**Spiked single-wheel remote vehicle**

**Who needs it**
- A collector wants an armoured tyre from a game world as a show piece. It stands on a plinth most of the day and drives round the hall at set times.
- We build it to order: 1 a year.

**What it must look like**
- A toy-brick build on the usual grid: pitch 8 mm, studs 4.8 mm across and 1.8 mm high, plates 3.2 mm thick.
- Spikes round the tread and a heavy-looking chain draped over it. One face is dark and armoured; the other looks like an engine with a yellow lid.
- Tread between 430 and 530 mm across.

**On display**
- Stands on its own tread, dressed, without a stand.
- Fits a case 720 mm long, 320 mm wide and 620 mm high.
- Spikes and chain come off by hand. A spike survives a 20 N sideways knock at its tip.

**On the move (undressed)**
- At least 0.5 m/s, forwards and back.
- Climbs a 3° ramp and crosses 2 mm floor joints from rest.
- Turns either way on a circle of 5.5 m radius or less, and rights itself when steering is released.
- Smooth, dry indoor floors. Grit must stay out of the drive.

**Power and control**
- 7.4 V supply, 9 W average, 2 hours' running.
- Charges from the customer's 8.4 V, 1 A charger: plug 5.5 × 2.1 mm, body 10 mm across.
- Radio control through closed walls. Loss of signal stops the drive.
- A bystander can cut all drive power by hand from outside, even while it rolls.

**Handling and upkeep**
- One person lifts it: 10 kg at most.
- Battery and motor can be changed without breaking a glued joint.

## Design

**1. What the floor and the plinth ask for**

I take a tread of 480 mm over the studs, which is 60 grid pitches, and 128 mm wide. At the 10 kg limit a 3° ramp needs 10 × 9.81 × 0.24 × sin 3° = 1.23 N m at the wheel. A 2 mm joint at my estimated 8 kg needs 78.5 × √(2 × 0.24 × 0.002) = 2.4 N m for a moment. A speed of 0.5 m/s is 20 rpm.

**2. Something for the motor to push against**

A lone wheel has no chassis to take the motor's reaction. A cart running inside the rim would need its own smooth track, and I want that space for ties that carry the spikes. So a core hangs from the axle, and the motor turns the wheel against its weight.

The battery weighs only 0.1 kg, far too little for this. A steel block of 165 × 25.4 × 57.15 mm, 1.83 kg after machining, hangs 155.5 mm below the axle. Alone it resists 1.83 × 9.81 × 0.1555 = 2.8 N m. I estimate 3.5 N m for the whole core. The block's lower corners swing at 202 mm radius, inside ties at 207 mm.

**3. Steering a wheel that has no second wheel**

A flat tread would lean only once the centre of mass passed its edge, 64 mm out. The block would have to travel 64 × 8 / 1.83 = 280 mm, and the frame is 115 mm wide inside.

So the tread has a crown: an arc of 300 mm radius in the middle, then straight shoulders at 3°, about 3 mm lower at the edges. The estimated centre of mass is 198 mm up, below the arc's centre, so the wheel stands and rights itself. Laying it on a shoulder takes (300 − 198) × tan 3° = 5.3 mm of shift. The block slides 42.2 mm each way and gives 1.83 × 42.2 / 8 = 9.7 mm, or 7.7 mm at 10 kg. On its shoulder the wheel follows a circle of 240 / sin 3° = 4.6 m radius.

**4. Drive and steering in numbers**

| | Needs | Has |
|---|---|---|
| Wheel, steady | 1.23 N m | 1.5 N m rated |
| Wheel, short | 2.4 N m | 2.7 N m at the current limit |
| Wheel speed | 20 rpm | 75 / 3 = 25 rpm, 0.63 m/s |
| Slide, leaning 3° | 1.83 × 9.81 × sin 3° = 0.9 N plus friction | 10 N rated, about 30 N peak |

The gearmotor gives 0.55 N m, too little to drive the wheel directly. A 20-tooth brass pinion and a 60-tooth acetal wheel, module 1.5, triple it. The motor is held to 1.7 A, which in steady pull holds the core about 50° off plumb. The same torque applied all at once could still swing it over the top, so the controller must bring it in gradually, with an inertial sensor to damp the swing.

A standard servo moves the block through a 48 mm crank, whose pin runs in a slot in the block. A connecting rod would add a second pivot with its own play; the slot needs only the pin. The block rides on two chromed rods in polymer bushes, with rubber rings as end stops.

**5. An axle that stands still**

The stop button must not spin, and no lead should cross a turning joint. The axle is therefore a fixed aluminium tube, 22.2 mm outside and 14.3 mm inside, clamped to the core. The wheel turns on it on two sealed 6804 bearings. An M16 push switch sits in one end, leaving a 1.9 mm wall; the charge socket sits in the other. A switch on the wheel itself would need a slip ring.

The red cap on the engine side is the switch's button and cuts both drives. The charger's plug enters through an 11.6 mm hole in the dark hub.

**6. Spikes that let it stand**

The spike tips lie on a circle 639 mm across. With eight places and the bottom one empty, the nearest tips reach 319.4 × cos 45° = 226 mm below the axle, or 227 mm at their edges, 13 mm off the floor. With ten places they would reach 258 mm and lift the tread.

Each spike has an aluminium peg with an O-ring, pushed into a blind socket in a cross tie. The peg can take the whole knock into the tie, whatever the hinged tread gives.

**7. A tread of 64 hinged slats**

Neighbouring slats interlock at their hinges, so they can't all slide in sideways. Every second one slides onto dovetails on two rim rings. Those between drop onto plain teeth and are pinned by two acetal rods. Edge rings shut the rods in. Ribs between the ties carry the crown, and thin liners close the slits against grit.

**8. Making one**

No mould pays for a single wheel.
- **Flat ABS pieces** (rings, spiders, faces, trims): laser-cut. Small screw holes in thick sheet are drilled.
- **Shaped ABS pieces** (slats, ties, spikes, drum, dress): filament printed, with a flat side for the bed where possible. Pegs locate most of the glued dress.
- **Chain links**: sintered nylon, which springs open at a gap.
- **Core frame**: 2.28 mm 5052 aluminium, laser-cut and bent. Two channel braces close it to a box against sway.
- **Hubs, clamps, axle, pegs**: turned 6061 aluminium.
- **Ballast**: sawn and milled steel, zinc plated.
- **Bought**: gearmotor with encoder, servo, two-cell 3.4 Ah pack, 2.4 GHz receiver, relay, switch, socket, bearings, bushes, O-rings and fasteners.

**9. Leads**

The board sits on a tray above the axle. Battery, motor, servo, switch and charge leads rise through slits in two rubber grommets. Switch and charge leads leave the axle through nylon bushes in a cross hole. Everything stays on the core.

**10. Order of assembly**

1. Build the core: cradle, servo, crank, battery, cheeks, braces, axle, ballast, electronics. Run it on the bench.
2. Build both side walls round their hubs and bearings.
3. Join the ties and rim rings; glue in ribs and liners; screw on the first edge ring and the dark wall.
4. Fit the slats and rods.
5. Slide in the core, then close the second edge ring and the engine-side wall.
6. Fit the red cap, spikes and chain.

For service, the red cap and eight screws free the engine-side wall, and the core slides out. Two screws release the battery. The motor leaves through a window in the opposite cheek.

**11. Check against the brief**

- Brick grid and look: met, with 8 mm pitch, 4.8 × 1.8 mm studs and 3.2 mm plates.
- Tread 430 to 530 mm: met, 480 mm.
- Stands dressed: the tips are 13 mm clear; it leans less than 3° if the centre of mass lies within 5.3 mm of the middle, which is to be tested.
- Case: met, 639 × 280 × 559 mm.
- Dress off by hand: the chain lifts off; the spikes' pull is to be tested. The two lowest spikes come out only in turn, with the wheel rocked about 3° away from each.
- 20 N knock: to be tested; about 39 MPa at the peg's groove. Held at the top spike along the axle, it would topple the wheel: 20 × 0.559 = 11 N m against 78.5 × 0.064 = 5 N m. This stays open until the buyer says whether the plinth may hold the tread.
- Speed: met, 0.63 m/s.
- 3° ramp: met by calculation, even at 10 kg: 1.23 of 1.5 N m. The rest must cover rolling drag, which is to be measured.
- 2 mm joint: met by calculation at 8 kg, with little to spare; at 10 kg it would fail. Above 2.7 / (9.81 × 0.031) = 8.9 kg it needs a higher current limit; the core's 3.5 N m covers the 3.0 N m that 10 kg takes. To be tested.
- Turning and righting: 4.6 m by calculation; to be tested. At 10 kg the block has 7.7 − 5.3 = 2.4 mm to spare, and the turn's outward pull at 0.63 m/s takes 198 × 0.63² / (9.81 × 4.6) = 1.7 mm of it. The sideways centre of mass must be worked out first, and trimmed to the middle.
- Grit: to be tested. The 0.4 mm seams between liners cross openings in the ties and rely on solvent cement to fill them. The 0.6 mm gap between axle and deck is open to the gears; it needs a felt ring, which isn't in the model yet.
- 7.4 V, 9 W, 2 hours: met by calculation. Cells of 2.6 Ah would last 7.4 × 2.6 / 9 = 2.1 h when new and fall short as they age. The pack therefore has 3.4 Ah cells of the same 18650 size, which at 80% of their capacity still give 7.4 × 3.4 × 0.8 / 9 = 2.2 h, but take nearly an hour longer to charge. The motor at its rated 1 A, the receiver and relay at 0.11 A and the controller at 0.05 A take 7.4 × 1.16 = 8.6 W, which leaves the servo 0.4 W; on the level the motor takes less.
- Charger: met; the 10 mm plug has an 11.6 mm hole, and its 1 A a 1.5 A fuse.
- Radio and signal loss: provided; to be tested. There is no brake, so the wheel slows against the hanging core. On the 3° ramp, the 1.23 N m of a 10 kg vehicle could then roll it back into someone. So a relay on the board shorts the motor whenever the red cap cuts the power. A motor that still turns could feed the relay's coil and delay this, so the charge line, which the red cap makes live, also switches the coil off. Once the motor's thermal cut-out has opened, no short can hold the wheel until it cools. So the cut-out must move out of the shorted loop, to the bridge's side of the relay; this isn't drawn yet. The creep that remains has to be tested on the ramp, and so has the core's swing when the short brakes the wheel all at once from full speed. Both tests come before its release.
- Stop from outside: met; the cap stands still with the axle, and its 10 A switch breaks the 3.9 A peak.
- 10 kg: met on the 8 kg estimate; to be weighed.
- Battery and motor change: met; a new motor needs its own thermal cut-out, which is bonded to the can.

The trade-off I accept is a vehicle for smooth floors only. Thresholds and wet ground are beyond it.

design.py (build123d, millimetres) builds the pieces and their assembly, and ends with product, the parts list, where each made piece names the folder of its shop programs. Its other words: bodies: what moves as one, the first standing still; joins: how the copies of a body hold; joints: a tree, each at 0 in the pose drawn; holds_by: the pair that keeps a setting, or hand, or load; loose: taken away before the rest moves; stops: copies that meet at the end of a range; loops: pins that close a linkage; couples: gears, screws, belts and cables; rolls: how it runs on the floor; cables: drawn only; order: each copy with the way it comes from, and how far; show: about six seconds of the product at work; along: threaded on before the wire is fixed; yearly: how many are made in a year; spec: the ratings, loads, sizes and flows of such a product; drives: what moves each axis. Part 1 of 2:

FILE: design.py
"""Spiked single-wheel vehicle: a brick-grid tyre that rolls against a weighted core hanging from its axle."""
import math

from build123d import *


# Brick system. Each group of bricks is one printed or laser-cut piece on the same grid
STUD, STUD_D, STUD_H, PLATE = 8, 4.8, 1.8, 3.2
PLAY, SLIDE = 0.2, 0.3  # room to push and to slide
PEG_H, PEG_HOLE = 3, STUD_D + PLAY  # pegs that locate the glued pieces
LEAD = 0.4  # lead-in chamfer
M3_CLEAR, M4_CLEAR, TAPPING_CLEAR, TAPPING_PILOT = 3.4, 4.5, 3.2, 2.3
M3_SINK = 6.8
INSERT_M3, INSERT_M4 = (4, 6), (5, 6)  # outside diameter, length

# Tread
R, TREAD_W, SLATS = 240, 128, 64
CROWN_R, SHOULDER = 300, 3  # the wheel leans on a crown 3 mm high: an arc in the middle, then straight shoulders at this angle
SLAT_T, SLAT_W, SLAT_TOP_W = 8.4, 17.4, 14  # thickness at the crown; width below and on top
SLAT_R = R - STUD_H - SLAT_T  # underside of the slats
SLAT_STEP = 360 / SLATS
ROD_D, KNUCKLE_R, KNUCKLE_Y, KNUCKLE_W = STUD_D, 4.2, 18, 5
HINGE_X = (SLAT_R + KNUCKLE_R) * math.tan(math.radians(SLAT_STEP / 2))
ROD_R = math.hypot(HINGE_X, SLAT_R + KNUCKLE_R)
SLAT_L, ROD_L = TREAD_W - 2 * SLIDE, TREAD_W - 4 * PLAY
CHANNEL_W, CHANNEL_LIP, DOVETAIL = 8, 0.6, 0.6  # mouth, lip and flank slope of the channel for the rim teeth

# Side walls: each layer starts this far from the middle plane
RIM_T, SPIDER_T = 2 * PLATE, 2 * PLATE
EDGE_Y = TREAD_W / 2
RIM_Y = EDGE_Y - RIM_T
SPIDER_Y = EDGE_Y + PLATE
FACE_Y = SPIDER_Y + SPIDER_T
WALL_Y = FACE_Y + PLATE
WALL_STUDS, EDGE_R = 28.8, 236
EDGE_SLOT, EDGE_SLOT_R, EDGE_NOTCH = (2.4, 16), 232, 3.2  # the edge ring is a row of open links, one for each slat
SPOKES, SPOKE_W, NAVE_R, FELLOE_R = 8, 16, 40, 215
RIM_INNER, TIE_R, TIE_W, TENON = 207, 215, 24, 16
LINER_T, LINER_GAP, RIB_T, RIB_R, RIB_END = 0.5, 0.1, 2 * PLATE, 213, 4  # the gap is in degrees
LINER_R = SLAT_R - LINER_T
TIE_TOP = LINER_R - 0.1  # room for the liners' glue
SPOKE_ANGLES = [k * 360 / SPOKES for k in range(SPOKES)]

# Spikes
SPIKE_ANGLES = [a for a in SPOKE_ANGLES if a != 180]  # the bottom socket is empty
SPIKE_W, SPIKE_TIER, SPIKE_NECK, SPIKE_TIP = 47.8, 28.8, 16, 19.2
SPIKE_WALL, SPIKE_ROOM, SPIKE_BOSS = 1.6, 52, 13
PLINTH_R, PLINTH_T = SLAT_R + SLAT_T, 4.4
SOCKET_D, SOCKET_DEPTH, SOCKET_VENT, PEG_D, PEG_IN, PEG_OUT = 9, 19.4, 1.2, 8.9, 20, 24
GROOVE_D, GROOVE_W, GROOVE_Z, CORD = 6.5, 2, -17, 1.5

# Dark face
TILES, TILE_L, TILE_PEGS = 32, 4 * STUD - PLAY, 2 * STUD
RIM_TILE_R, BAND_TILE_R = 184, 167
CARRIER_T, CARRIER_INNER, CARRIER_OUTER, LUG_R, LUG_D = 2 * PLATE, 161, 193, 200, 8
BOLT_PLACES = [(STUD * i, STUD * j) for i, j in ((0, 16), (11, 13), (16, 0), (11, -13), (0, -16), (-11, -13), (-16, 0), (-11, 13))]
BEAD_R, BEAD_PLACES, BAR_PLACES = 111, 16, (2, 10)
BEAD_STEP = 360 / BEAD_PLACES
BEAD_ANGLES = [k * BEAD_STEP for k in range(BEAD_PLACES) if k not in BAR_PLACES and k - 1 not in BAR_PLACES]
DISH_R, DISH_FLAT, DISH_H, DISH_KEY = 80, 50, 11.2, 32
BOSS_D, BOSS_H, CAP_D, CAP_H, CAP_PILOT, CAP_FLOOR = 68, 16, 48, 11.2, 28, 4.8
COLLAR_STUDS, CAP_HOLE = 6, 11.6  # the charger's plug goes in through the cap
COLLAR_Y = WALL_Y + DISH_H
BOSS_Y = COLLAR_Y + PLATE
CAP_Y = BOSS_Y + BOSS_H
HUB_WINDOW, AXLE_HOLE, DISH_SCREW_R, DISH_SCREW_ANGLES = 62, 22, 56, (45, 135, 225, 315)

# Drum face. Rows: the half width in studs of each row of a stepped ring, from the top down to the axle
OUTER_ROWS = [4, 8, 10, 12, 14, 16, 17, 18, 19, 20, 20, 21, 21, 22, 22, 23, 23] + [24] * 4 + [25] * 4
INNER_ROWS = [4, 7, 9, 10, 11, 12, 13, 14, 15, 16, 16] + [17] * 3 + [18] * 4
TRIM_T, TRIM_LAP = PLATE / 2, 0.6
PANELS, PANEL_TURN, PANEL_W, PANEL_T, BAND_H = 14, 45, 50, PLATE, 12.8
DRUM_R, DRUM_H, DRUM_WALL, DRUM_MOUTH, DRUM_SCREW_R = 115.6, 51.2, 1.6, 97, 104
VENT_W, VENT_L, VENT_Z = 16, 26, 30
DECK_T, DECK_HOLE, DECK_PEG_R, DECK_PEG_ANGLES, TONGUE_W = PLATE / 2, 21, 111, (22.5, 157.5, 292.5), 24
DECK_Y = WALL_Y + DRUM_H
COVER_Y = DECK_Y + DECK_T
COVER_R, COVER_H, COVER_SKIN, COVER_NOTCHES = 128, 12.8, 1.6, 60
COVER_PEG, COVER_PEG_R, COVER_PEG_ANGLES, DRIVER_D = 8, 88, (0, 120), 7
COVER_SPIKES = [(-84, 40), (84, 40)]
STARTER_AT, FINS_AT = (-54, -58), (-96, -13)
RED_D, RED_T, RED_Y = 48, 4.8, COVER_Y + COVER_H
STEM_D, STEM_L, STROKE, RECESS = 12, 5, 3, 4.6  # the red cap is the button of the main switch, and sinks into the cover
CAN_D, CAN_H, CAN_R, CAN_ANGLES = 47.6, 4.8, 153, (177.5, 159, 140.5)
SHORT_CAN_D, SHORT_CAN_H, SHORT_CAN_R, SHORT_CAN_ANGLE = 39, PLATE, 148, 123
CAN_PEG = 8

# Chain. Link sizes are those of its centre line; the way is x, y and height over the axle
LINK_L, LINK_W, LINK_BAR, LINK_CORNER, LINKS = 36, 20, 4.8, 5, 33
ANCHOR_X, ANCHOR_Z, ANCHOR_TURN, ANCHOR_W, ANCHOR_H, PAD_T = 154, -27, 15, 14, 17.4, 6.8
ANCHOR_CAP_T, ANCHOR_SEAT = 2 * PLATE, 2.6
PRONG_X, PRONG_W, PRONG_T, PRONG_H = 26.6, 6, 7, 10  # each end link drops over an upright prong
CHAIN_Y, CHAIN_LIFT = WALL_Y + PAD_T + ANCHOR_H / 2, PRONG_H + LINK_BAR
CHAIN_WAY = [(-177.2, CHAIN_Y, -20.7), (-208, CHAIN_Y, -5), (-239, 92, 16), (-255, 64, 31), (-250, 20, 36), (-250, -22, 37), (-257, -61, 25),
             (-244, -92, 3), (-210, -98, -18), (-150, -98, -54), (-90, -98, -80), (-30, -98, -91), (40, -98, -100), (110, -98, -104), (170, -98, -99),
             (218, -98, -96), (244, -73, -88), (241, -20, -84), (240, 25, -84), (247, 69, -80), (229, 93, -66), (208, CHAIN_Y, -49), (177.2, CHAIN_Y, -33), (146, CHAIN_Y, -16)]

# Core: heights are from the axle, widths from the middle plane
SHEET, BEND_R = 2.28, 2.5
CHEEK_Y, CHEEK_TOP, CHEEK_X, FOOT_W, FOOT_L, FOOT_X, FOOT_Y = 40, 40, 46, 40, 20, 11, 29
BRACE_X, BRACE_Z, BRACE_H, BRACE_WINDOW, BRACE_SCREW_X, BRACE_PITCH = 24, -43, 58, (52, 22), 38, 38
BEARING_BORE, BEARING_D, BEARING_W, BEARING_Y = 20, 32, 7, 66  # 6804, sealed
SEAT_D, JOURNAL_D = BEARING_D - 0.02, BEARING_BORE - 0.01  # N7 for the ring that turns, g6 for the one that stands
AXLE_D, AXLE_BORE, AXLE_END_D, JOURNAL_Y, LEAD_HOLE = 22.225, 14.3, 19.8, 78, 10
SHOULDER_Y = BEARING_Y - SLIDE  # the core floats by this much between the two bearings
SOCKET_Y, SWITCH_Y, END_BORE, END_DEPTH = 103.5, 131, 15, 18  # the axle's ends
SWITCH_THREAD, SWITCH_THREAD_L, SWITCH_TAP, SWITCH_BEZEL, PLUNGER_D = (16, 1), 12, 14, 2, 10  # M16 x 1 of a 16 mm push switch
JACK_THREAD, PLUG_HEAD, PLUG_L, HOLDER_D, HOLDER_HEAD_D = (8, 1), 2, 8, END_BORE - 0.1, 19  # M8 x 1 of a 5.5 x 2.1 socket
CLAMP_D, CLAMP_W, CLAMP_BORE, CLAMP_PILOT, CLAMP_PCD, CLAMP_ANGLES = 42, 10, 22.3, 26, 34, (60, 180, 300)
FLAT_Y, FLAT_W, FLAT_R = CHEEK_Y - CLAMP_W / 2, 8, 10.2
HUB_D, HUB_Y, HUB_END, HUB_LIP, FLANGE_D, FLANGE_T, HUB_PCD = 38, 57, 80, 29, 62, 6, 51
FLANGE_Y, RELIEF_D = SPIDER_Y - FLANGE_T, BEARING_D + 2 * LEAD
WALL_SCREW_ANGLES, GEAR_SCREW_ANGLES = (0, 90, 180, 270), (45, 135, 225, 315)
MODULE, WHEEL_TEETH, PINION_TEETH, BACKLASH = 1.5, 60, 20, 0.15
GEAR_W, GEAR_BORE = 9, HUB_D + 0.05
PINION_Y, PINION_W, PINION_HUB_D, PINION_HUB_L, PINION_BORE = 46.5, 10, 16, 5, 6.02
MOTOR_Z, MOTOR_WINDOW = -MODULE * (WHEEL_TEETH + PINION_TEETH) / 2, 48
MOTOR_OFFSET, MOTOR_PCD, MOTOR_SHAFT, MOTOR_FLAT, MOTOR_BOSS = 7, 31, 6, 2.5, 12  # face of a 37 mm gearmotor
CRADLE_Z, CRADLE_L, CRADLE_Y, CRADLE_TOE, CRADLE_DEPTH, CLINCH_HOLE, SMALL_CLINCH_HOLE = -105, 128, 57.5, 92, 61, 5.4, 4.2
BALLAST_L, BALLAST_W, BALLAST_H, BALLAST_Z = 165, 25.4, 57.15, -155.5
GUIDE_D, GUIDE_X, GUIDE_THREAD = 7.938, 34, 10
BUSH_D, BUSH_L, BUSH_FLANGE = 10, 10, 1.1
TRAVEL = CRADLE_Y - CORD - BUSH_FLANGE - BALLAST_W / 2
SERVO_X, SERVO_OFFSET, SERVO_W, SERVO_L, SERVO_EAR = 36, -10, 20, 40.5, 2.5  # standard servo
EAR_PITCH, EAR_SPAN, NUT_BAR, NUT_BAR_L = 10, 48, 6.35, 18
SERVO_HOLES = [(i * EAR_PITCH / 2, SERVO_OFFSET + j * EAR_SPAN / 2) for i in (-1, 1) for j in (-1, 1)]
HORN_Z, HORN_PCD, HORN_PILOT = 15, 14, 6
CRANK_R, CRANK_T, CRANK_HUB, CRANK_EYE, CRANK_BORE = 48, 3.04, 24, 14, 6.1
SLOT_W, SLOT_L, SLOT_DEPTH, CRANK_PIN_L = 10, 28, 7.5, 10  # the slot's length is between the centres of its ends
CRANK_PIN_D = SLOT_W - 0.1
BATTERY, BATTERY_X, BOX_WALL, BOX_EAR = (37, 68, 19), -42, 2, (-12, 41)
BOX_ROOM, FOAM, FOAM_Y = (38, 69, 21), (24, 9, 3), 29  # the pads are squeezed by a third
TRAY_Z, TRAY_X, TRAY_SCREW_X, TRAY_SCREW_Z, RAIL_W, SLOT_X = 26, (-90, 62), 24, 6, 9, 52
TRAY_W, RIB_W, RIB_H, LEAD_SLOT, GROMMET, GROMMET_SLIT = 50, 3.5, 8, (11, 40), (17, 42, 2), (2, 37)
BOARD_L, BOARD_W, BOARD_T, BOARD_CORNER, BOARD_HOLE, BOARD_Z = 72, 58, 1.6, 3, 3.2, 9.2
BOARD_HOLES = [(i * 31.5, j * 24.5) for i in (-1, 1) for j in (-1, 1)]
SOCKETS = {"battery": (-30, -14.5), "switch": (-30, -1.5), "receiver": (-30, 13), "servo": (30, -14), "motor": (30, 1), "charge": (30, 15)}
RECEIVER, RECEIVER_X = (22, 35, 12), -75
RELAY = (19, 15.5, 15.5)

UP = (Align.CENTER, Align.CENTER, Align.MIN)
DOWN = (Align.CENTER, Align.CENTER, Align.MAX)
CUT = Mode.SUBTRACT


def polar(radius, angles):
    """Places on a circle, clockwise from the top."""
    return [(radius * math.sin(math.radians(a)), radius * math.cos(math.radians(a))) for a in angles]


def steps(count, first=0):
    return [first + k * 360 / count for k in range(count)]


def level(z):
    return Plane.XY.offset(z)


def stepped_disc(studs):
    """A disc of that radius in studs, laid out on the grid."""
    with BuildSketch() as disc:
        for row in range(1, round(studs) + 1):
            Rectangle(2 * STUD * round(math.sqrt(studs**2 - (row - 0.5) ** 2)), 2 * STUD * row)
    return disc.sketch


def half_section(points):
    """The outline (radius, height) of a round piece."""
    with BuildSketch(Plane.XZ) as section:
        with BuildLine():
            Polyline(*points, close=True)
        make_face()
    return section.sketch


def gear_outline(module, teeth):
    """Involute teeth of 20 degrees, the first one on +x."""
    pitch, pressure = module * teeth / 2, math.radians(20)
    base, root, tip = pitch * math.cos(pressure), pitch - 1.25 * module, pitch + module
    start = max(base, root)

    def flank(radius):
        roll = math.acos(min(base / radius, 1))
        return math.degrees((math.pi * module / 2 - BACKLASH) / (2 * pitch) + math.tan(pressure) - pressure - math.tan(roll) + roll)

    def at(radius, angle):
        return Vector(radius, 0).rotate(Axis.Z, angle)

    with BuildLine() as tooth:
        for side in (-1, 1):
            ThreePointArc(*[at(r, side * flank(r)) for r in (start, (start + tip) / 2, tip)])
            if start > root:
                Line(at(root, side * flank(start)), at(start, side * flank(start)))
        ThreePointArc(at(tip, -flank(tip)), at(tip, 0), at(tip, flank(tip)))
        ThreePointArc(at(root, flank(start)), at(root, 180 / teeth), at(root, 360 / teeth - flank(start)))
    with BuildSketch() as outline:
        make_face([edge.rotate(Axis.Z, a) for a in steps(teeth) for edge in tooth.edges()])
    return outline.sketch


def add_pegs(places, z=0, length=PEG_H, d=STUD_D):
    """Locating pegs under a piece, with a lead-in."""
    with Locations(*[(x, y, z) for x, y in places]):
        Cylinder(d / 2, length - LEAD, align=DOWN)
    with Locations(*[(x, y, z - length + LEAD) for x, y in places]):
        Cone(d / 2 - LEAD, d / 2, LEAD, align=DOWN)


def trim_cells(rows):
    """Each row of a quarter of a stepped ring: first stud, last stud, height of its middle."""
    return [(min(before, width - 1), width, (len(rows) - k - 0.5) * STUD) for k, (before, width) in enumerate(zip([0] + rows, rows))]


# ---------------------------------------------------------------- tread
def dovetail(width, height):
    """Corners of a dovetail that stands on the x axis."""
    half = [(width / 2, 0), (width / 2, CHANNEL_LIP), (width / 2 + DOVETAIL * (height - CHANNEL_LIP), height)]
    return half + [(-x, y) for x, y in reversed(half)]


def crown(height):
    """The section across the tread, up to that height in its middle."""
    slope, edge = math.radians(SHOULDER), TREAD_W / 2
    y, z = CROWN_R * math.sin(slope), height - CROWN_R * (1 - math.cos(slope))
    low = z - (edge - y) * math.tan(slope)
    with BuildSketch(Plane.YZ) as section:
        with BuildLine():
            Polyline((-y, z), (-edge, low), (-edge, 0), (edge, 0), (edge, low), (y, z))
            ThreePointArc((y, z), (0, height), (-y, z))
        make_face()
    return section.sketch


def slat(socket):
    back, stud_tops, eye = crown(SLAT_T), crown(SLAT_T + STUD_H), ROD_D / 2 + SLIDE
    with BuildPart() as part:
        with BuildSketch(Plane.XZ):
            half = [(SLAT_W / 2, 0), (SLAT_W / 2, KNUCKLE_R + 1), (SLAT_TOP_W / 2, SLAT_T + PLAY)]
            Polygon(*half, *[(-x, z) for x, z in reversed(half)], align=None)
        extrude(amount=SLAT_L / 2, both=True)
        extrude(back, amount=SLAT_W, both=True, mode=Mode.INTERSECT)
        with BuildSketch(level(PLATE)):
            with GridLocations(STUD, STUD, 2, TREAD_W // STUD):
                Circle(STUD_D / 2)
            if socket:
                Rectangle(2 * STUD, 2 * STUD, mode=CUT)
        extrude(amount=SLAT_T)
        extrude(stud_tops, amount=SLAT_W, both=True, mode=Mode.INTERSECT)
        for side in (-1, 1):
            own, other = KNUCKLE_Y - side * KNUCKLE_W / 2, KNUCKLE_Y + side * KNUCKLE_W / 2
            with Locations(*[(side * HINGE_X, j * other, KNUCKLE_R) for j in (-1, 1)]):
                Box(2 * KNUCKLE_R + 4 * PLAY, KNUCKLE_W + 2 * PLAY, 3 * KNUCKLE_R, mode=CUT)
            with BuildSketch(*[Plane.XZ.offset(j * own) for j in (-1, 1)]):
                with Locations((side * HINGE_X, KNUCKLE_R)):
                    Circle(KNUCKLE_R)
                with BuildLine():
                    Polyline(*[(side * x, z) for x, z in ((7, 0), (HINGE_X + 1.5, 0), (HINGE_X + 2.6, 1.1), (HINGE_X, SLAT_T - 1), (7, SLAT_T - 1))], close=True)
                make_face()
            extrude(amount=KNUCKLE_W / 2 - PLAY, both=True)
            with Locations(*[Plane((side * HINGE_X, j * own + k * (KNUCKLE_W / 2 - PLAY), KNUCKLE_R), z_dir=(0, k, 0)) for j in (-1, 1) for k in (-1, 1)]):
                CounterSinkHole(eye, eye + LEAD, KNUCKLE_W / 2, counter_sink_angle=60)
        with BuildSketch(Plane.XZ):
            Polygon(*dovetail(CHANNEL_W, PLATE), align=None)
        extrude(amount=TREAD_W / 2, both=True, mode=CUT)
        for j in (-1, 1):  # both mouths of the channel are flared
            for y, flare in ((SLAT_L / 2 - 3 * LEAD, 0), (SLAT_L / 2, LEAD)):
                with BuildSketch(Plane.XZ.offset(j * y)):
                    Polygon(*dovetail(CHANNEL_W + 2 * flare, PLATE + flare), align=None)
            loft(ruled=True, mode=CUT)
        if socket:  # a window for the spike's peg
            Box(CHANNEL_W + 2 * DOVETAIL * (PLATE - CHANNEL_LIP), SOCKET_D + 2 * SLIDE, 2 * SLAT_T, align=UP, mode=CUT)
    return part.part


def make_slat():
    return slat(False)


def make_socket_slat():
    return slat(True)


def make_hinge_rod():
    with BuildPart() as part:
        Cylinder(ROD_D / 2, ROD_L)
        chamfer(part.edges().filter_by(GeomType.CIRCLE), 0.3)
    return part.part


# ---------------------------------------------------------------- walls and ties
DRUM_HOLES, DISH_HOLES = polar(DRUM_SCREW_R, SPOKE_ANGLES), polar(DISH_SCREW_R, DISH_SCREW_ANGLES)


def ring_opening():
    """The inside of a rim ring or an edge ring, with a lug at each tie."""
    with BuildSketch() as opening:
        Circle(FELLOE_R)
        with PolarLocations(RIM_INNER, SPOKES):
            Trapezoid(2 * TENON + 2 * STUD, STUD, 45, rotation=90, align=(Align.CENTER, Align.MAX), mode=CUT)
    return opening.sketch


def make_rim_ring():
    """Every second slat slides onto a dovetail, which holds it down; the slats between drop onto plain teeth and hang on the hinge rods."""
    root, height, opening = CHANNEL_W - 2 * SLIDE, PLATE - 2 * PLAY, ring_opening()
    with BuildPart() as part:
        with BuildSketch():
            RegularPolygon(SLAT_R, SLATS, major_radius=False, rotation=SLAT_STEP / 2)
            with PolarLocations(SLAT_R, SLATS):
                Rectangle(2 * height, root)
            with PolarLocations(SLAT_R, SLATS // 2):
                Polygon(*dovetail(root, height), rotation=-90, align=None)
            add(opening, mode=CUT)
            with PolarLocations(RIM_INNER, SPOKES):
                Rectangle(2 * (TENON + PLAY), TENON + 2 * PLAY, mode=CUT)
        extrude(amount=RIM_T)
    return part.part


def make_edge_ring():
    opening = ring_opening()
    with BuildPart() as part:
        with BuildSketch():
            Circle(EDGE_R)
            add(opening, mode=CUT)
            with PolarLocations(EDGE_SLOT_R, SLATS):
                Rectangle(*EDGE_SLOT, mode=CUT)
            with PolarLocations(EDGE_R, SLATS, SLAT_STEP / 2):
                Circle(EDGE_NOTCH / 2, mode=CUT)
            with Locations(*polar(TIE_R, SPOKE_ANGLES)):
                Circle(M3_CLEAR / 2, mode=CUT)
        extrude(amount=PLATE)
    return part.part


def make_spider():
    outline = stepped_disc(WALL_STUDS)
    with BuildPart() as part:
        extrude(outline, amount=SPIDER_T)
        with BuildSketch() as windows:
            Circle(FELLOE_R)
            Circle(NAVE_R, mode=CUT)
            with PolarLocations(FELLOE_R / 2, SPOKES):
                Rectangle(FELLOE_R + STUD, SPOKE_W, mode=CUT)
            fillet(windows.vertices().filter_by(lambda v: abs(v.Y) > 1), 4)
        extrude(amount=SPIDER_T, mode=CUT)
        Hole((HUB_D + PLAY) / 2)
        with Locations(*polar(HUB_PCD / 2, WALL_SCREW_ANGLES)):
            Hole(M4_CLEAR / 2)
        with Locations(*polar(TIE_R, SPOKE_ANGLES)):
            Hole(M3_CLEAR / 2)
        with Locations(*polar(LUG_R, SPOKE_ANGLES)):
            Hole(TAPPING_PILOT / 2)
        with Locations(*[Plane((x, y, 0), z_dir=(0, 0, -1)) for x, y in DRUM_HOLES + DISH_HOLES]):  # flush, since the core passes here
            CounterSinkHole(M3_CLEAR / 2, M3_SINK / 2, counter_sink_angle=90)
    return part.part


def make_dark_face():
    outline = stepped_disc(WALL_STUDS)
    with BuildPart() as part:
        extrude(outline, amount=PLATE)
        Hole(HUB_WINDOW / 2)
        with Locations(*BOLT_PLACES, *polar(BEAD_R, steps(BEAD_PLACES))):
            Hole(PEG_HOLE / 2)
        with Locations(*polar(LUG_R, SPOKE_ANGLES)):
            Hole(TAPPING_CLEAR / 2)
        with Locations(*DISH_HOLES):
            Hole(M3_CLEAR / 2)
        with Locations(level(PLATE)), Locations(*polar(TIE_R, SPOKE_ANGLES)):  # flush wall screws
            CounterSinkHole(M3_CLEAR / 2, M3_SINK / 2, counter_sink_angle=90)
    return part.part


def make_drum_face():
    outline = stepped_disc(WALL_STUDS)
    with BuildPart() as part:
        extrude(outline, amount=PLATE)
        Hole(DRUM_MOUTH)
        with Locations(*DRUM_HOLES, (-ANCHOR_X, ANCHOR_Z), (ANCHOR_X, ANCHOR_Z)):
            Hole(M3_CLEAR / 2)
        with Locations(level(PLATE)), Locations(*polar(TIE_R, SPOKE_ANGLES)):  # flush wall screws
            CounterSinkHole(M3_CLEAR / 2, M3_SINK / 2, counter_sink_angle=90)
    return part.part


def make_cross_tie():
    height = TIE_TOP - RIM_INNER
    with BuildPart() as part:
        Box(TENON, TREAD_W, TENON, align=UP)
        chamfer(part.faces().filter_by(Axis.Y).edges(), 2 * LEAD)
        with BuildSketch(Plane.XZ):
            Rectangle(TIE_W, height + 1, align=(Align.CENTER, Align.MIN))
            with Locations((0, -RIM_INNER)):
                Circle(TIE_TOP, mode=Mode.INTERSECT)
        extrude(amount=RIM_Y, both=True)
        with BuildSketch():
            with GridLocations(0, 64, 1, 2):
                RectangleRounded(TIE_W - 2 * PLATE, 42, 4)
        extrude(amount=height, mode=CUT)
        with Locations(level(RIB_R - RIM_INNER)), GridLocations(TIE_W, 0, 2, 1):  # seats of the crown ribs
            Box(2 * RIB_END, RIB_T + 2 * PLAY, height, align=UP, mode=CUT)
        with Locations((0, 0, height)):  # the socket is blind; a groove lets its air past the peg's ring
            CounterSinkHole(SOCKET_D / 2, SOCKET_D / 2 + 1, SOCKET_DEPTH, counter_sink_angle=60)
            Box(SOCKET_VENT, SOCKET_D / 2 + 0.8, SOCKET_DEPTH, align=(Align.CENTER, Align.MIN, Align.MAX), mode=CUT)
        with Locations(*[Plane((0, j * EDGE_Y, TIE_R - RIM_INNER), z_dir=(0, j, 0)) for j in (-1, 1)]):
            Hole(INSERT_M3[0] / 2, INSERT_M3[1] + 3)
    return part.part


def sector(outer, inner, angle):
    """A part of a ring, clockwise from the top."""
    with BuildSketch() as band:
        Circle(outer)
        Circle(inner, mode=CUT)
        Polygon((0, 0), *polar(2 * outer, (angle, 0)), align=None, mode=Mode.INTERSECT)
    return band.sketch


def make_crown_rib():
    """Carries the middle of the slats, on which the wheel runs, from one tie to the next."""
    step = 360 / SPOKES
    band = sector(LINER_R, RIB_R, step)
    with BuildPart() as part:
        with BuildSketch():
            add(band)
            with PolarLocations(0, 2, 90 - step, 2 * step):
                Rectangle(2 * R, TIE_W - 2 * RIB_END + 2 * PLAY, mode=CUT)
                Rectangle(2 * RIB_R, TIE_W + 4 * PLAY, mode=CUT)
        extrude(amount=RIB_T)
    return part.part


LINER_ARC, LINER_W, LINER_NOTCH = 360 / SPOKES - LINER_GAP, 2 * RIM_Y, SOCKET_D + 2.4


def make_liner():
    """Shuts the wheel under the slats, from the middle of one tie to the middle of the next."""
    band = sector(SLAT_R, LINER_R, LINER_ARC)
    with BuildPart() as part:
        extrude(band, amount=LINER_W / 2, both=True)
        with Locations(*[Plane((x, y, 0), z_dir=(x, y, 0)) for x, y in polar(LINER_R, (0, LINER_ARC))]):
            Cylinder(LINER_NOTCH / 2, PLATE, mode=CUT)
    return part.part


# ---------------------------------------------------------------- spikes
def make_spike():
    shoulder = 2 * SPIKE_TIER
    seam = (SPIKE_W + SPIKE_NECK) / 2
    with BuildPart() as part:
        for z, width in ((0, SPIKE_W), (1.6, SPIKE_W), (SPIKE_TIER, seam + 0.8), (SPIKE_TIER + 0.2, seam - 0.2), (shoulder, SPIKE_NECK)):
            with BuildSketch(level(z)):
                Rectangle(width, width)
        loft(ruled=True)
        for z, width in ((shoulder, SPIKE_NECK - 2), (shoulder + SPIKE_TIP - STUD_H, STUD_D + 0.8)):
            with BuildSketch(level(z)):
                Rectangle(width, width)
        loft()
        with Locations((0, 0, shoulder + SPIKE_TIP - STUD_H)):
            Cylinder(STUD_D / 2, STUD_H, align=UP)
        fillet(part.faces().sort_by(Axis.Z)[-1].edges(), 1)
        for z in (0, SPIKE_ROOM):  # hollow round the peg's boss and its four ribs
            width = SPIKE_W - (SPIKE_W - SPIKE_NECK) * z / shoulder - 2 * SPIKE_WALL
            with BuildSketch(level(z)):
                Rectangle(width, width)
        room = loft(mode=CUT)
        with BuildSketch():
            Circle(SPIKE_BOSS / 2)
            with PolarLocations(0, 2, angular_range=180):
                Rectangle(SPIKE_W, SPIKE_WALL)
        add(extrude(amount=SPIKE_ROOM, mode=Mode.PRIVATE) & room)
        Cylinder((PEG_D + PLAY) / 2, PEG_IN - PLINTH_T, align=UP, mode=CUT)
    return part.part


def make_spike_plinth():
    with BuildPart() as part:
        Box(SPIKE_W, SPIKE_W, PLINTH_T, align=UP)
        with BuildSketch():  # pockets over the tread's studs
            with GridLocations(0, 4 * STUD, 1, 2):
                Rectangle(45.4, 13.2)
            with GridLocations(39, 0, 2, 1):
                Rectangle(6.4, 13.6)
        extrude(amount=STUD_H + PLAY, mode=CUT)
        Hole((PEG_D + PLAY) / 2)
    return part.part


def make_spike_peg():
    r, g = PEG_D / 2, GROOVE_W / 2
    section = half_section([(0, -PEG_OUT), (r - 1, -PEG_OUT), (r, 1 - PEG_OUT), (r, GROOVE_Z - g), (GROOVE_D / 2, GROOVE_Z - g), (GROOVE_D / 2, GROOVE_Z + g),
                            (r, GROOVE_Z + g), (r, PEG_IN - LEAD), (r - LEAD, PEG_IN), (0, PEG_IN)])
    with BuildPart() as part:
        revolve(section, Axis.Z)
    return part.part


# ---------------------------------------------------------------- dark face
def make_tile_carrier():
    with BuildPart() as part:
        with BuildSketch():
            Circle(CARRIER_OUTER)
            with PolarLocations(LUG_R - STUD, TILES):
                SlotCenterToCenter(2 * STUD, LUG_D)
            Circle(CARRIER_INNER, mode=CUT)
            for radius in (RIM_TILE_R, BAND_TILE_R):
                with PolarLocations(radius, TILES), GridLocations(0, TILE_PEGS, 1, 2):
                    Circle(PEG_HOLE / 2, mode=CUT)
        extrude(amount=CARRIER_T)
        with Locations(*polar(LUG_R, SPOKE_ANGLES)):
            Hole(TAPPING_CLEAR / 2)
    return part.part


def tile(studs):
    with BuildPart() as part:
        Box(TILE_L, studs * STUD - PLAY, PLATE, align=UP)
        chamfer(part.faces().sort_by(Axis.Z)[-1].edges(), 0.3)
        add_pegs([(-TILE_PEGS / 2, 0), (TILE_PEGS / 2, 0)])
    return part.part


def make_rim_tile():
    return tile(2)


def make_band_tile():
    return tile(1)


def make_mock_bolt():
    section = half_section([(0, 0), (10, 0), (10, 2), (6.4, 5.6), (6.4, 9.6), (3.6, 9.6), (3.6, 5), (0, 5)])
    with BuildPart() as part:
        revolve(section, Axis.Z)
        add_pegs([(0, 0)])
    return part.part


def make_bead_ring():
    knobs = [(k + part) * BEAD_STEP for k in range(BEAD_PLACES) if k not in BAR_PLACES for part in (1 / 3, 2 / 3)]
    with BuildPart() as part:
        with BuildSketch():
            Circle(BEAD_R + 4.5)
            Circle(BEAD_R - 4.5, mode=CUT)
        extrude(amount=PLATE)
        with BuildSketch(level(PLATE)):
            with Locations(*polar(BEAD_R, knobs)):
                Circle(PLATE)
        extrude(amount=PLATE)
        with Locations(*polar(BEAD_R, steps(BEAD_PLACES))):
            Hole(STUD_D / 2 + SLIDE)
    return part.part


def make_bead():
    with BuildPart() as part:
        with BuildSketch():
            RectangleRounded(2 * STUD, STUD, 2.5)
        extrude(amount=4.8)
        chamfer(part.faces().sort_by(Axis.Z)[-1].edges(), 0.8)
        with Locations((0, 0, 4.8)):
            Box(2, STUD, 2.4, mode=CUT)
        add_pegs([(0, 0)], length=PLATE + PEG_H)
    return part.part


def make_bead_bar():
    (x, y), = polar(BEAD_R, [BEAD_STEP / 2])
    with BuildPart() as part:
        with BuildSketch():
            with Locations((0, y)):
                SlotOverall(62, 6.4)
        extrude(amount=4.8)
        chamfer(part.faces().sort_by(Axis.Z)[-1].edges(), 0.8)
        add_pegs([(-x, y), (x, y)], length=PLATE + PEG_H)
    return part.part


def make_hub_dish():
    with BuildPart() as part:
        with BuildSketch(Plane.XZ):
            with BuildLine():
                Polyline((DISH_FLAT, DISH_H), (0, DISH_H), (0, 0), (DISH_R, 0), (DISH_R, 2))
                ThreePointArc((DISH_R, 2), (66, 7.8), (DISH_FLAT, DISH_H))
            make_face()
        revolve(axis=Axis.Z)
        with Locations((0, 0, DISH_H)):
            Box(DISH_KEY, DISH_KEY, PLATE + 2, align=UP)
        chamfer(part.faces().sort_by(Axis.Z)[-1].edges(), LEAD)
        Cylinder(HUB_D / 2 + PLAY, HUB_END - WALL_Y + 1, align=UP, mode=CUT)
        Hole(AXLE_HOLE / 2)
        with Locations(*DISH_HOLES):
            Cylinder(INSERT_M3[0] / 2, INSERT_M3[1] + 1.6, align=UP, mode=CUT)
    return part.part


def make_hub_collar():
    outline, field = stepped_disc(COLLAR_STUDS), stepped_disc(COLLAR_STUDS - 1)
    with BuildPart() as part:
        extrude(outline, amount=PLATE + TRIM_T)
        with BuildSketch(level(PLATE)):  # a stepped rim stands round the boss
            offset(field, -TRIM_LAP, kind=Kind.INTERSECTION)
        extrude(amount=TRIM_T, mode=CUT)
        Box(DISH_KEY + 2 * PLAY, DISH_KEY + 2 * PLAY, PLATE, align=UP, mode=CUT)
    return part.part


def make_hub_boss():
    r = BOSS_D / 2
    section = half_section([(0, 0), (r, 0), (r, BOSS_H - 5), (r - 5, BOSS_H), (CAP_PILOT / 2, BOSS_H), (CAP_PILOT / 2, BOSS_H + 1.6), (CAP_PILOT / 2 - LEAD, BOSS_H + 2), (0, BOSS_H + 2)])
    with BuildPart() as part:
        revolve(section, Axis.Z)
        with BuildSketch(level(PLATE)):
            with PolarLocations(r, 12):
                SlotOverall(16, 7)
        extrude(amount=BOSS_H, mode=CUT)
        Box(DISH_KEY + 2 * PLAY, DISH_KEY + 2 * PLAY, 2.6, align=UP, mode=CUT)
        Hole(AXLE_HOLE / 2)
    return part.part


def make_hub_cap():
    with BuildPart() as part:
        Cylinder(CAP_D / 2, CAP_H, align=UP)
        chamfer(part.faces().sort_by(Axis.Z)[-1].edges(), 0.8)
        with BuildSketch(level(CAP_FLOOR)):
            Circle(CAP_D / 2 - 2.8)
            with PolarLocations(CAP_D / 4, 8, 22.5):
                Rectangle(CAP_D / 2, 2, mode=CUT)
            Circle(CAP_HOLE / 2 + 1.6, mode=CUT)
        extrude(amount=CAP_H, mode=CUT)
        Cylinder(CAP_PILOT / 2 + PLAY, 2.4, align=UP, mode=CUT)
        Hole(CAP_HOLE / 2)
    return part.part


# ---------------------------------------------------------------- drum face
def trim(rows):
    with BuildPart() as part:
        with BuildSketch():
            for first, last, y in trim_cells(rows):  # the steps lap to hang together
                with Locations(((first + last) * STUD / 2, y)):
                    Rectangle((last - first) * STUD + 2 * TRIM_LAP, STUD + 2 * TRIM_LAP)
            with Locations((PLAY / 2, PLAY / 2)):
                Rectangle(R, R, align=Align.MIN, mode=Mode.INTERSECT)
        extrude(amount=TRIM_T)
    return part.part


def make_outer_trim():
    return trim(OUTER_ROWS)


def make_inner_trim():
    return trim(INNER_ROWS)


def make_drum():  # the black body under the panels
    with BuildPart() as part:
        with BuildSketch():
            RegularPolygon(DRUM_R, PANELS, major_radius=False, rotation=PANEL_TURN + 180 / PANELS)
        extrude(amount=DRUM_H)
        with BuildSketch(level(PLATE)):
            RegularPolygon(DRUM_R - DRUM_WALL, PANELS, major_radius=False, rotation=PANEL_TURN + 180 / PANELS)
            with Locations(*polar(DECK_PEG_R, DECK_PEG_ANGLES)):
                Circle(4.4, mode=CUT)
        extrude(amount=DRUM_H, mode=CUT)
        with BuildSketch(level(DRUM_H)):
            with Locations(*polar(DECK_PEG_R, DECK_PEG_ANGLES)):
                Circle(STUD_D / 2)
        extrude(amount=DECK_T)
        chamfer(part.faces().group_by(Axis.Z)[-1].edges(), LEAD)
        with BuildSketch(*[Plane((x, y, VENT_Z), x_dir=(0, 0, 1), z_dir=(x, y, 0)) for x, y in polar(DRUM_R, steps(PANELS, PANEL_TURN))]):
            Rectangle(VENT_L - 2 * PLAY, VENT_W - 2 * PLAY)
        extrude(amount=1.6, taper=40)
        Hole(DRUM_MOUTH)
        with Locations(*DRUM_HOLES):
            Cylinder(INSERT_M3[0] / 2 + 2.5, INSERT_M3[1] + 2, align=UP)
            Hole(INSERT_M3[0] / 2)
    return part.part


def make_drum_panel():
    with BuildPart() as part:
        with Locations((0, DRUM_H / 2)):
            Box(PANEL_W, DRUM_H - 2 * PLAY, PANEL_T, align=UP)
        with Locations((0, BAND_H / 2 + PLAY)):
            Box(PANEL_W, BAND_H, PANEL_T + 1.6, align=UP)
        chamfer(part.faces().sort_by(Axis.Z)[-1].edges(), 0.8)
        with Locations((0, VENT_Z)):
            Box(VENT_W, VENT_L, PANEL_T, align=UP, mode=CUT)
    return part.part


def make_deck():
    """Shuts the drum, and carries each canister on a tongue."""
    cans = polar(CAN_R, CAN_ANGLES) + polar(SHORT_CAN_R, [SHORT_CAN_ANGLE])
    with BuildPart() as part:
        with BuildSketch():
            RegularPolygon(DRUM_R, PANELS, major_radius=False, rotation=PANEL_TURN + 180 / PANELS)
            for x, y in cans:
                SlotCenterPoint((x / 2, y / 2), (x, y), TONGUE_W)
            Circle(DECK_HOLE / 2, mode=CUT)
            with Locations(*cans):
                Circle(CAN_PEG / 2 + PLAY, mode=CUT)
            with Locations(*polar(DECK_PEG_R, DECK_PEG_ANGLES)):
                Circle(STUD_D / 2 + PLAY, mode=CUT)
            with Locations(*polar(COVER_PEG_R, COVER_PEG_ANGLES)):
                Circle(COVER_PEG / 2 + PLAY, mode=CUT)
            with Locations(STARTER_AT, FINS_AT):
                Circle(TAPPING_CLEAR / 2, mode=CUT)
        extrude(amount=DECK_T)
    return part.part


def make_cover():
    with BuildPart() as part:
        with BuildSketch():
            Circle(COVER_R)
            Rectangle(COVER_R, COVER_R, align=Align.MAX, mode=CUT)
        extrude(amount=COVER_H)
        chamfer(part.faces().sort_by(Axis.Z)[-1].edges().filter_by(GeomType.CIRCLE), 3)
        Cylinder(RED_D / 2 - 4, COVER_H, align=UP)
        with BuildSketch():  # ribbed behind
            RegularPolygon(COVER_R - 6, 24)
            Circle(RED_D / 2 + 1 + COVER_SKIN, mode=CUT)
            with PolarLocations(COVER_R / 2, 6, 30):
                Rectangle(COVER_R, COVER_SKIN, mode=CUT)
            with Locations((COVER_SKIN, COVER_SKIN)):
                Rectangle(2 * COVER_R, 2 * COVER_R, align=Align.MAX, mode=CUT)
            with Locations(*polar(COVER_PEG_R, COVER_PEG_ANGLES), *COVER_SPIKES):
                Rectangle(12, 12, mode=CUT)
        extrude(amount=COVER_H - COVER_SKIN, mode=CUT)
        with BuildSketch():
            with PolarLocations(COVER_R, COVER_NOTCHES, 180 / COVER_NOTCHES):
                Rectangle(7, 6.4)
        extrude(amount=COVER_H / 2, mode=CUT)
        with Locations(*COVER_SPIKES):
            Cylinder(DRIVER_D / 2, COVER_H - PLATE, align=UP, mode=CUT)
            Hole(M3_CLEAR / 2)
        with Locations(level(COVER_H)):
            CounterBoreHole(AXLE_HOLE / 2, RED_D / 2 + 1, RECESS)
        add_pegs(polar(COVER_PEG_R, COVER_PEG_ANGLES), d=COVER_PEG)
    return part.part


def make_cover_spike():
    with BuildPart() as part:
        for z, width in ((0, 24), (1.6, 24), (SPIKE_TIP, 3.2)):
            with BuildSketch(level(z)):
                Rectangle(width, width)
        loft(ruled=True)
        Cylinder(TAPPING_PILOT / 2, 9, align=UP, mode=CUT)
    return part.part


def make_starter_dish():
    section = half_section([(0, 0), (40, 0), (40, 6), (36, 8), (34.6, 8), (34.6, 7), (33, 7), (33, 9), (29, 10), (29, 11), (25, 11), (25, 12), (6, 12), (6, 13.6), (0, 13.6)])
    with BuildPart() as part:
        revolve(section, Axis.Z)
        with BuildSketch():  # feed pipe
            with Locations((27, -37)):
                SlotOverall(36, 5, rotation=-25)
        extrude(amount=4.8)
        with Locations(level(12)), Locations(*polar(11, steps(8)), *polar(19.5, steps(14))):
            Hole(1.8, 6)
        Cylinder(TAPPING_PILOT / 2, 9, align=UP, mode=CUT)
    return part.part


def make_engine_fins():
    with BuildPart() as part:
        Box(32, 20, PLATE, align=UP)
        with GridLocations(6.4, 0, 5, 1):
            Box(2.4, 20, 11.2, align=UP)
        Cylinder(3.6, 11.2, align=UP)
        Cylinder(TAPPING_PILOT / 2, 9, align=UP, mode=CUT)
    return part.part


def make_red_cap():
    with BuildPart() as part:
        Cylinder(RED_D / 2, RED_T, align=UP)
        chamfer(part.faces().sort_by(Axis.Z)[-1].edges(), 1.6)
        Cylinder(STEM_D / 2, STEM_L, align=DOWN)  # the stem screws onto the switch's plunger
        chamfer(part.faces().sort_by(Axis.Z)[0].edges(), LEAD)
        with Locations((0, 0, -STEM_L)):
            Cylinder(INSERT_M4[0] / 2, INSERT_M4[1] + 1.4, align=UP, mode=CUT)
    return part.part


def canister(diameter, height, vented=False):
    """A shallow round can beside the cover's rim."""
    with BuildPart() as part:
        Cylinder(diameter / 2, height, align=UP)
        chamfer(part.faces().sort_by(Axis.Z)[-1].edges(), 1.6)
        add_pegs([(0, 0)], d=CAN_PEG)
        with BuildSketch(level(height)):
            if vented:
                with Locations(*polar(8, steps(6)), *polar(16.5, steps(12))):
                    Circle(2.8)
            else:
                Rectangle(diameter, 1)
                Rectangle(1, diameter)
        extrude(amount=-2 if vented else -0.6, mode=CUT)
    return part.part


def make_canister():
    return canister(CAN_D, CAN_H)


def make_vented_canister():
    return canister(CAN_D, CAN_H, vented=True)


def make_short_canister():
    return canister(SHORT_CAN_D, SHORT_CAN_H)


# ---------------------------------------------------------------- chain
def make_chain_link():
    with BuildPart() as part:
        with BuildSketch(mode=Mode.PRIVATE) as loop:
            RectangleRounded(LINK_L, LINK_W, LINK_CORNER)
        with BuildSketch(Plane.YZ):
            with Locations((LINK_W / 2, 0)):
                Circle(LINK_BAR / 2)
        sweep(path=loop.wire())
        with Locations((0, -LINK_W / 2)):  # the clip's sleeve
            Cylinder(PLATE, STUD, rotation=(0, 90, 0))
        with Locations((0, LINK_W / 2)):  # the next link springs in through this gap
            Box(1, 2 * LINK_BAR, 2 * LINK_BAR, mode=CUT)
    return part.part


def make_chain_anchor():
    """A post with an open hook, alike on both faces: turned over, it serves the other end of the chain."""
    arm = -LINK_BAR / 2 - PRONG_W
    with BuildPart() as part:
        with BuildSketch():
            with Locations((0, arm)):
                RectangleRounded(ANCHOR_W, ANCHOR_W / 2 - arm, 2, align=(Align.CENTER, Align.MIN))
        extrude(amount=ANCHOR_H / 2, both=True)
        with BuildSketch() as hook:
            with Locations((0, arm)):
                Rectangle(PRONG_X + PRONG_W, PRONG_W, align=Align.MIN)
            with Locations((PRONG_X, arm)):
                Rectangle(PRONG_W, PRONG_H - arm, align=Align.MIN)
            fillet(hook.vertices().filter_by(lambda v: v.X > 1), 2)
        extrude(amount=PRONG_T / 2, both=True)
        Hole(M3_CLEAR / 2)
    return part.part


def make_anchor_pad():
    with BuildPart() as part:
        Cylinder(ANCHOR_W / 2, PAD_T, align=UP)
        Hole(M3_CLEAR / 2)
    return part.part


def make_anchor_cap():
    with BuildPart() as part:
        with BuildSketch():
            RectangleRounded(26, 26, 3)
            with Locations((STUD, 3 * STUD)):
                SlotOverall(44, 10, rotation=90)
        extrude(amount=ANCHOR_CAP_T)
        with BuildSketch(level(ANCHOR_CAP_T)):
            with GridLocations(2 * STUD, 2 * STUD, 2, 2):
                Circle(STUD_D / 2)
            with Locations((STUD, 3 * STUD), (STUD, 5 * STUD)):
                Circle(STUD_D / 2)
        extrude(amount=STUD_H)
        with Locations(level(ANCHOR_CAP_T)):
            CounterBoreHole(M3_CLEAR / 2, 3.1, ANCHOR_CAP_T - ANCHOR_SEAT)
    return part.part


def make_hook():
    bends = [(0, 0), (-1, -33), (-10, -69), (-28, -107), (6, -99), (18, -67)]
    bars = [((Vector(a) + Vector(b)) / 2, b, width) for a, b, width in zip(bends, bends[1:], (7, 7, 7.8, 6, 7))]
    with BuildPart() as part:
        with BuildSketch():  # the shank lies on the wall, and ends in a pad under the anchor
            for bar in bars[:3]:
                SlotCenterPoint(*bar)
            with Locations((-2, -50)):
                RectangleRounded(15, 34, 2, rotation=-14)
            Circle(ANCHOR_W / 2)
        extrude(amount=PAD_T)
        with BuildSketch(level(TRIM_T)):  # the point lies on the outer trim
            for bar in bars[3:]:
                SlotCenterPoint(*bar)
        extrude(amount=PAD_T - TRIM_T)
        Hole(M3_CLEAR / 2)
    return part.part


def chain_places():
    """Each link hangs in the one before it and aims along the chain's way; the end links lie flat round the anchors' prongs."""
    way = Edge.make_spline([Vector(x, y, z + R) for x, y, z in CHAIN_WAY])
    marks = way.positions([k / 1500 for k in range(1501)])
    places, end, bar, k = [], marks[0], None, 0
    for link in range(LINKS):
        twist = math.radians(90 * (link + 1) + 15 * min(link, 3, LINKS - 1 - link))
        start = end
        for _ in range(3):
            aim = next(j for j in range(k, len(marks)) if (marks[j] - start).length >= LINK_L)
            along = (marks[aim] - start).normalized()
            out = along.cross(Vector(0, 0, 1)).normalized()
            across = out.cross(along) * math.cos(twist) + out * math.sin(twist)
            if bar:
                apart = bar.cross(across).normalized()
                start = end - apart * math.copysign(LINK_BAR + 0.05, apart.dot(along))
        places.append(Plane(start + along * LINK_L / 2, along, along.cross(across)).location)
        end, bar, k = start + along * LINK_L, across, aim
    return places


# ---------------------------------------------------------------- axle and drive
def make_axle():
    """A tube that stands still with the core. The main switch sits in one end and the charge socket in the other; their leads leave by the cross hole."""
    def end(y, way):
        outside = [(AXLE_D, SHOULDER_Y), (JOURNAL_D, SHOULDER_Y), (JOURNAL_D, JOURNAL_Y), (AXLE_END_D, JOURNAL_Y + 1), (AXLE_END_D, y - LEAD), (AXLE_END_D - 2 * LEAD, y)]  # seat of a 6804 bearing
        return [(d / 2, way * z) for d, z in outside + [(END_BORE + 2 * LEAD, y), (END_BORE, y - LEAD), (END_BORE, y - END_DEPTH), (AXLE_BORE, y - END_DEPTH)]]

    section = half_section(end(SOCKET_Y, 1) + end(SWITCH_Y, -1)[::-1])
    with BuildPart() as part:
        revolve(section, Axis.Z)
        with Locations(level(-SWITCH_Y)):
            Cylinder(SWITCH_THREAD[0] / 2, SWITCH_TAP, align=UP, mode=CUT)
        with Locations(Plane.YZ):
            Hole(LEAD_HOLE / 2)
        with Locations(*[(0, FLAT_R, j * FLAT_Y) for j in (-1, 1)]):  # for the clamps' set screws
            Box(AXLE_D, 2, FLAT_W, align=(Align.CENTER, Align.MIN, Align.CENTER), mode=CUT)
    return part.part


def make_socket_holder():
    with BuildPart() as part:
        Cylinder(HOLDER_HEAD_D / 2, PLUG_HEAD, align=UP)
        add_pegs([(0, 0)], length=PLUG_L, d=HOLDER_D)
        Hole(JACK_THREAD[0] / 2)
    return part.part


def make_hub():
    r, seat, floor = HUB_D / 2, SEAT_D / 2, BEARING_Y + BEARING_W  # seat of a 6804 bearing
    section = half_section([(RELIEF_D / 2, HUB_Y), (r - LEAD, HUB_Y), (r, HUB_Y + LEAD), (r, FLANGE_Y), (FLANGE_D / 2, FLANGE_Y), (FLANGE_D / 2, SPIDER_Y), (r, SPIDER_Y), (r, HUB_END - 1),
                            (r - 1, HUB_END), (HUB_LIP / 2, HUB_END), (HUB_LIP / 2, floor), (seat, floor), (seat, BEARING_Y), (RELIEF_D / 2, BEARING_Y - 1)])
    with BuildPart() as part:
        revolve(section, Axis.Z)
        with Locations(level(SPIDER_Y)):
            with Locations(*polar(HUB_PCD / 2, WALL_SCREW_ANGLES)):
                Hole(2, FLANGE_T)
            with Locations(*polar(HUB_PCD / 2, GEAR_SCREW_ANGLES)):
                Hole(1.5, FLANGE_T)
    return part.part


def make_axle_clamp():
    """Screwed to a cheek, and set on a flat of the axle."""
    bore, r, pilot, end = CLAMP_BORE / 2, CLAMP_D / 2, CLAMP_PILOT / 2, CLAMP_W + SHEET
    section = half_section([(bore + LEAD, 0), (r - LEAD, 0), (r, LEAD), (r, CLAMP_W), (pilot, CLAMP_W), (pilot, end - LEAD), (pilot - LEAD, end), (bore + LEAD, end), (bore, end - LEAD), (bore, LEAD)])
    with BuildPart() as part:
        revolve(section, Axis.Z)
        with Locations(*polar(CLAMP_PCD / 2, CLAMP_ANGLES)):
            Hole(1.5)
        with Locations(Plane((0, r, CLAMP_W / 2), z_dir=(0, 1, 0))):
            Hole(2, r)
    return part.part


def make_gear_wheel():
    teeth = gear_outline(MODULE, WHEEL_TEETH)
    with BuildPart() as part:
        extrude(teeth, amount=GEAR_W)
        Hole(GEAR_BORE / 2)
        with Locations(*polar(HUB_PCD / 2, GEAR_SCREW_ANGLES)):
            Hole(M3_CLEAR / 2)
    return part.part


def make_drive_pinion():
    teeth = gear_outline(MODULE, PINION_TEETH)
    with BuildPart() as part:
        extrude(teeth, amount=PINION_W)
        Cylinder(PINION_HUB_D / 2, PINION_HUB_L, align=DOWN)
        Hole(PINION_BORE / 2)
        with Locations(Plane((PINION_HUB_D / 2, 0, -PINION_HUB_L / 2), z_dir=(1, 0, 0))):
            Cylinder(1.5, PINION_HUB_D / 2, align=DOWN, mode=CUT)
    return part.part


# ---------------------------------------------------------------- frame of the core
BRACE_HOLES = [(i * BRACE_SCREW_X, BRACE_Z + j * BRACE_PITCH / 2) for i in (-1, 1) for j in (-1, 1)]


def motor_holes():
    return [(x, y + MOTOR_OFFSET) for x, y in polar(MOTOR_PCD / 2, steps(6, 30))]

def cheek_web(motor):
    """The flat of a cheek down to its bend: for the motor, or else with a window through which the motor comes out."""
    heel = CRADLE_Z + SHEET + BEND_R
    half = [(FOOT_W / 2, heel), (FOOT_W / 2, heel + 8), (CHEEK_X, BRACE_Z - BRACE_H / 2 - 3), (CHEEK_X, -8), (33, 20), (33, CHEEK_TOP)]
    with BuildSketch() as web:
        Polygon(*half, *[(-x, y) for x, y in reversed(half)], align=None)
        fillet(web.vertices().filter_by(lambda v: v.Y > heel + 1), 6)
        Circle((CLAMP_PILOT + PLAY) / 2, mode=CUT)
        with Locations(*polar(CLAMP_PCD / 2, CLAMP_ANGLES), *[(i * TRAY_SCREW_X, TRAY_Z + TRAY_SCREW_Z) for i in (-1, 1)]):
            Circle(M3_CLEAR / 2, mode=CUT)
        with Locations(*BRACE_HOLES):
            Circle(M4_CLEAR / 2, mode=CUT)
        if motor:
            with Locations((0, MOTOR_Z)):
                Circle((MOTOR_BOSS + PLAY) / 2, mode=CUT)
                with Locations(*motor_holes()):
                    Circle(M3_CLEAR / 2, mode=CUT)
        else:
            with Locations((0, MOTOR_Z + MOTOR_OFFSET)):
                Circle(MOTOR_WINDOW / 2, mode=CUT)
    return web.sketch


def cheek(motor):
    web = cheek_web(motor)
    with BuildPart() as part:
        extrude(web, amount=SHEET)
        with BuildSketch(Plane.YZ):
            with Locations((CRADLE_Z + SHEET + BEND_R, -BEND_R)):
                Circle(BEND_R + SHEET)
                Circle(BEND_R, mode=CUT)
                Rectangle(10, 10, align=(Align.MAX, Align.MIN), mode=Mode.INTERSECT)
            with Locations((CRADLE_Z, -FOOT_L)):
                Rectangle(SHEET, FOOT_L - BEND_R, align=Align.MIN)
        extrude(amount=FOOT_W / 2, both=True)
        with Locations(*[(i * FOOT_X, CRADLE_Z, FOOT_Y - CHEEK_Y) for i in (-1, 1)]):
            Cylinder(CLINCH_HOLE / 2, 3 * SHEET, rotation=(90, 0, 0), mode=CUT)
    return part.part


def make_motor_cheek():
    return cheek(True)


def make_switch_cheek():
    return cheek(False)


def brace_web():
    with BuildSketch() as web:
        Rectangle(2 * (CHEEK_Y - SHEET - BEND_R), BRACE_H)
        with Locations((0, MOTOR_Z + MOTOR_OFFSET - BRACE_Z)):  # the motor's plug
            RectangleRounded(*BRACE_WINDOW, 6, mode=CUT)
    return web.sketch


def make_brace():
    """A channel between the cheeks; the two of them close the frame to a box, which doesn't sway."""
    web, depth, outer = brace_web(), CHEEK_X - BRACE_X, SHEET + BEND_R
    with BuildPart() as part:
        extrude(web, amount=SHEET)
        with BuildSketch(Plane.XZ):
            RectangleRounded(2 * CHEEK_Y, 3 * depth, outer, align=(Align.CENTER, Align.MIN))
            with Locations((0, SHEET)):
                RectangleRounded(2 * (CHEEK_Y - SHEET), 3 * depth, BEND_R, align=(Align.CENTER, Align.MIN), mode=CUT)
            Rectangle(2 * CHEEK_Y, 2 * depth, mode=Mode.INTERSECT)
            Rectangle(2 * (CHEEK_Y - outer), 2 * depth, mode=CUT)
        extrude(amount=BRACE_H / 2, both=True)
        with Locations(level(BRACE_SCREW_X - BRACE_X)), GridLocations(0, BRACE_PITCH, 1, 2):
            Cylinder(CLINCH_HOLE / 2, 3 * CHEEK_Y, rotation=(0, 90, 0), mode=CUT)
    return part.part


FOOT_HOLES = [(i * FOOT_X, j * FOOT_Y) for j in (-1, 1) for i in (-1, 1)]
BOX_HOLES = [(BATTERY_X + BOX_EAR[0], j * BOX_EAR[1]) for j in (-1, 1)]
EAR_HOLES = [(SERVO_X - x, y) for x, y in SERVO_HOLES]


def cradle_floor():
    with BuildSketch() as floor:
        Rectangle(CRADLE_L, 2 * (CRADLE_Y - BEND_R))
        with Locations((SERVO_X, SERVO_OFFSET)):
            Rectangle(SERVO_W + 0.5, SERVO_L + 0.5, mode=CUT)
        RectangleRounded(28, 32, 5, mode=CUT)
        with Locations((BATTERY_X, 0)):
            RectangleRounded(22, 48, 5, mode=CUT)
    return floor.sketch


def cradle_flange():
    """A flange as seen from the side, from its bend down; heights are from the cradle's top."""
    top = -SHEET - BEND_R
    half = [(CRADLE_TOE / 2, -CRADLE_DEPTH), (CRADLE_L / 2, top - 12), (CRADLE_L / 2, top)]
    with BuildSketch() as flange:
        Polygon(*half, *[(-x, y) for x, y in reversed(half)], align=None)
        fillet(flange.vertices().filter_by(lambda v: v.Y < top - 1), 6)
        with Locations((0, -33)):
            RectangleRounded(44, 30, 8, mode=CUT)
    return flange.sketch


def make_cradle():
    floor, flange = cradle_floor(), cradle_flange()
    with BuildPart() as part:
        extrude(floor, amount=-SHEET)
        for j in (-1, 1):
            with BuildSketch(Plane.YZ):
                with Locations((j * (CRADLE_Y - BEND_R), -SHEET - BEND_R)):
                    Circle(BEND_R + SHEET)
                    Circle(BEND_R, mode=CUT)
                    Rectangle(10, 10, align=(Align.MIN if j > 0 else Align.MAX, Align.MIN), mode=Mode.INTERSECT)
            extrude(amount=CRADLE_L / 2, both=True)
            with BuildSketch(Plane.XZ.offset(j * CRADLE_Y)):
                add(flange)
                with Locations(*[(i * GUIDE_X, BALLAST_Z - CRADLE_Z) for i in (-1, 1)]):
                    Circle(M4_CLEAR / 2, mode=CUT)
            extrude(amount=j * SHEET)
        with Locations(*FOOT_HOLES):
            Hole(M4_CLEAR / 2, SHEET)
        with Locations(*EAR_HOLES):
            Hole(M3_CLEAR / 2, SHEET)
        with Locations(*BOX_HOLES):
            Hole(SMALL_CLINCH_HOLE / 2, SHEET)
    return part.part


def make_nut_bar():
    """Takes both screws of a servo ear, where no spanner has room."""
    with BuildPart() as part:
        Box(NUT_BAR_L, NUT_BAR, NUT_BAR)
        with GridLocations(EAR_PITCH, 0, 2, 1):
            Hole(1.5)
    return part.part


def make_guide_rod():
    with BuildPart() as part:
        Cylinder(GUIDE_D / 2, 2 * CRADLE_Y)
        chamfer(part.edges().filter_by(GeomType.CIRCLE), LEAD)
        with Locations(*[Plane((0, 0, j * CRADLE_Y), z_dir=(0, 0, j)) for j in (-1, 1)]):  # an M4 hole in each end, drilled on past its thread
            Cylinder(2, GUIDE_THREAD, align=DOWN, mode=CUT)
            Cylinder(3.3 / 2, GUIDE_THREAD + 3, align=DOWN, mode=CUT)
            Cone(2, 2 + LEAD, LEAD, align=DOWN, mode=CUT)
    return part.part


def make_ballast():
    with BuildPart() as part:
        Box(BALLAST_L, BALLAST_W, BALLAST_H)
        with Locations(*[Plane((i * GUIDE_X, j * BALLAST_W / 2, 0), z_dir=(0, j, 0)) for i in (-1, 1) for j in (-1, 1)]):
            CounterSinkHole(BUSH_D / 2, BUSH_D / 2 + LEAD, counter_sink_angle=90)
        with BuildSketch(level(BALLAST_H / 2)):  # the crank's pin runs here
            SlotCenterToCenter(SLOT_L, SLOT_W)
        extrude(amount=-SLOT_DEPTH, mode=CUT)
    return part.part
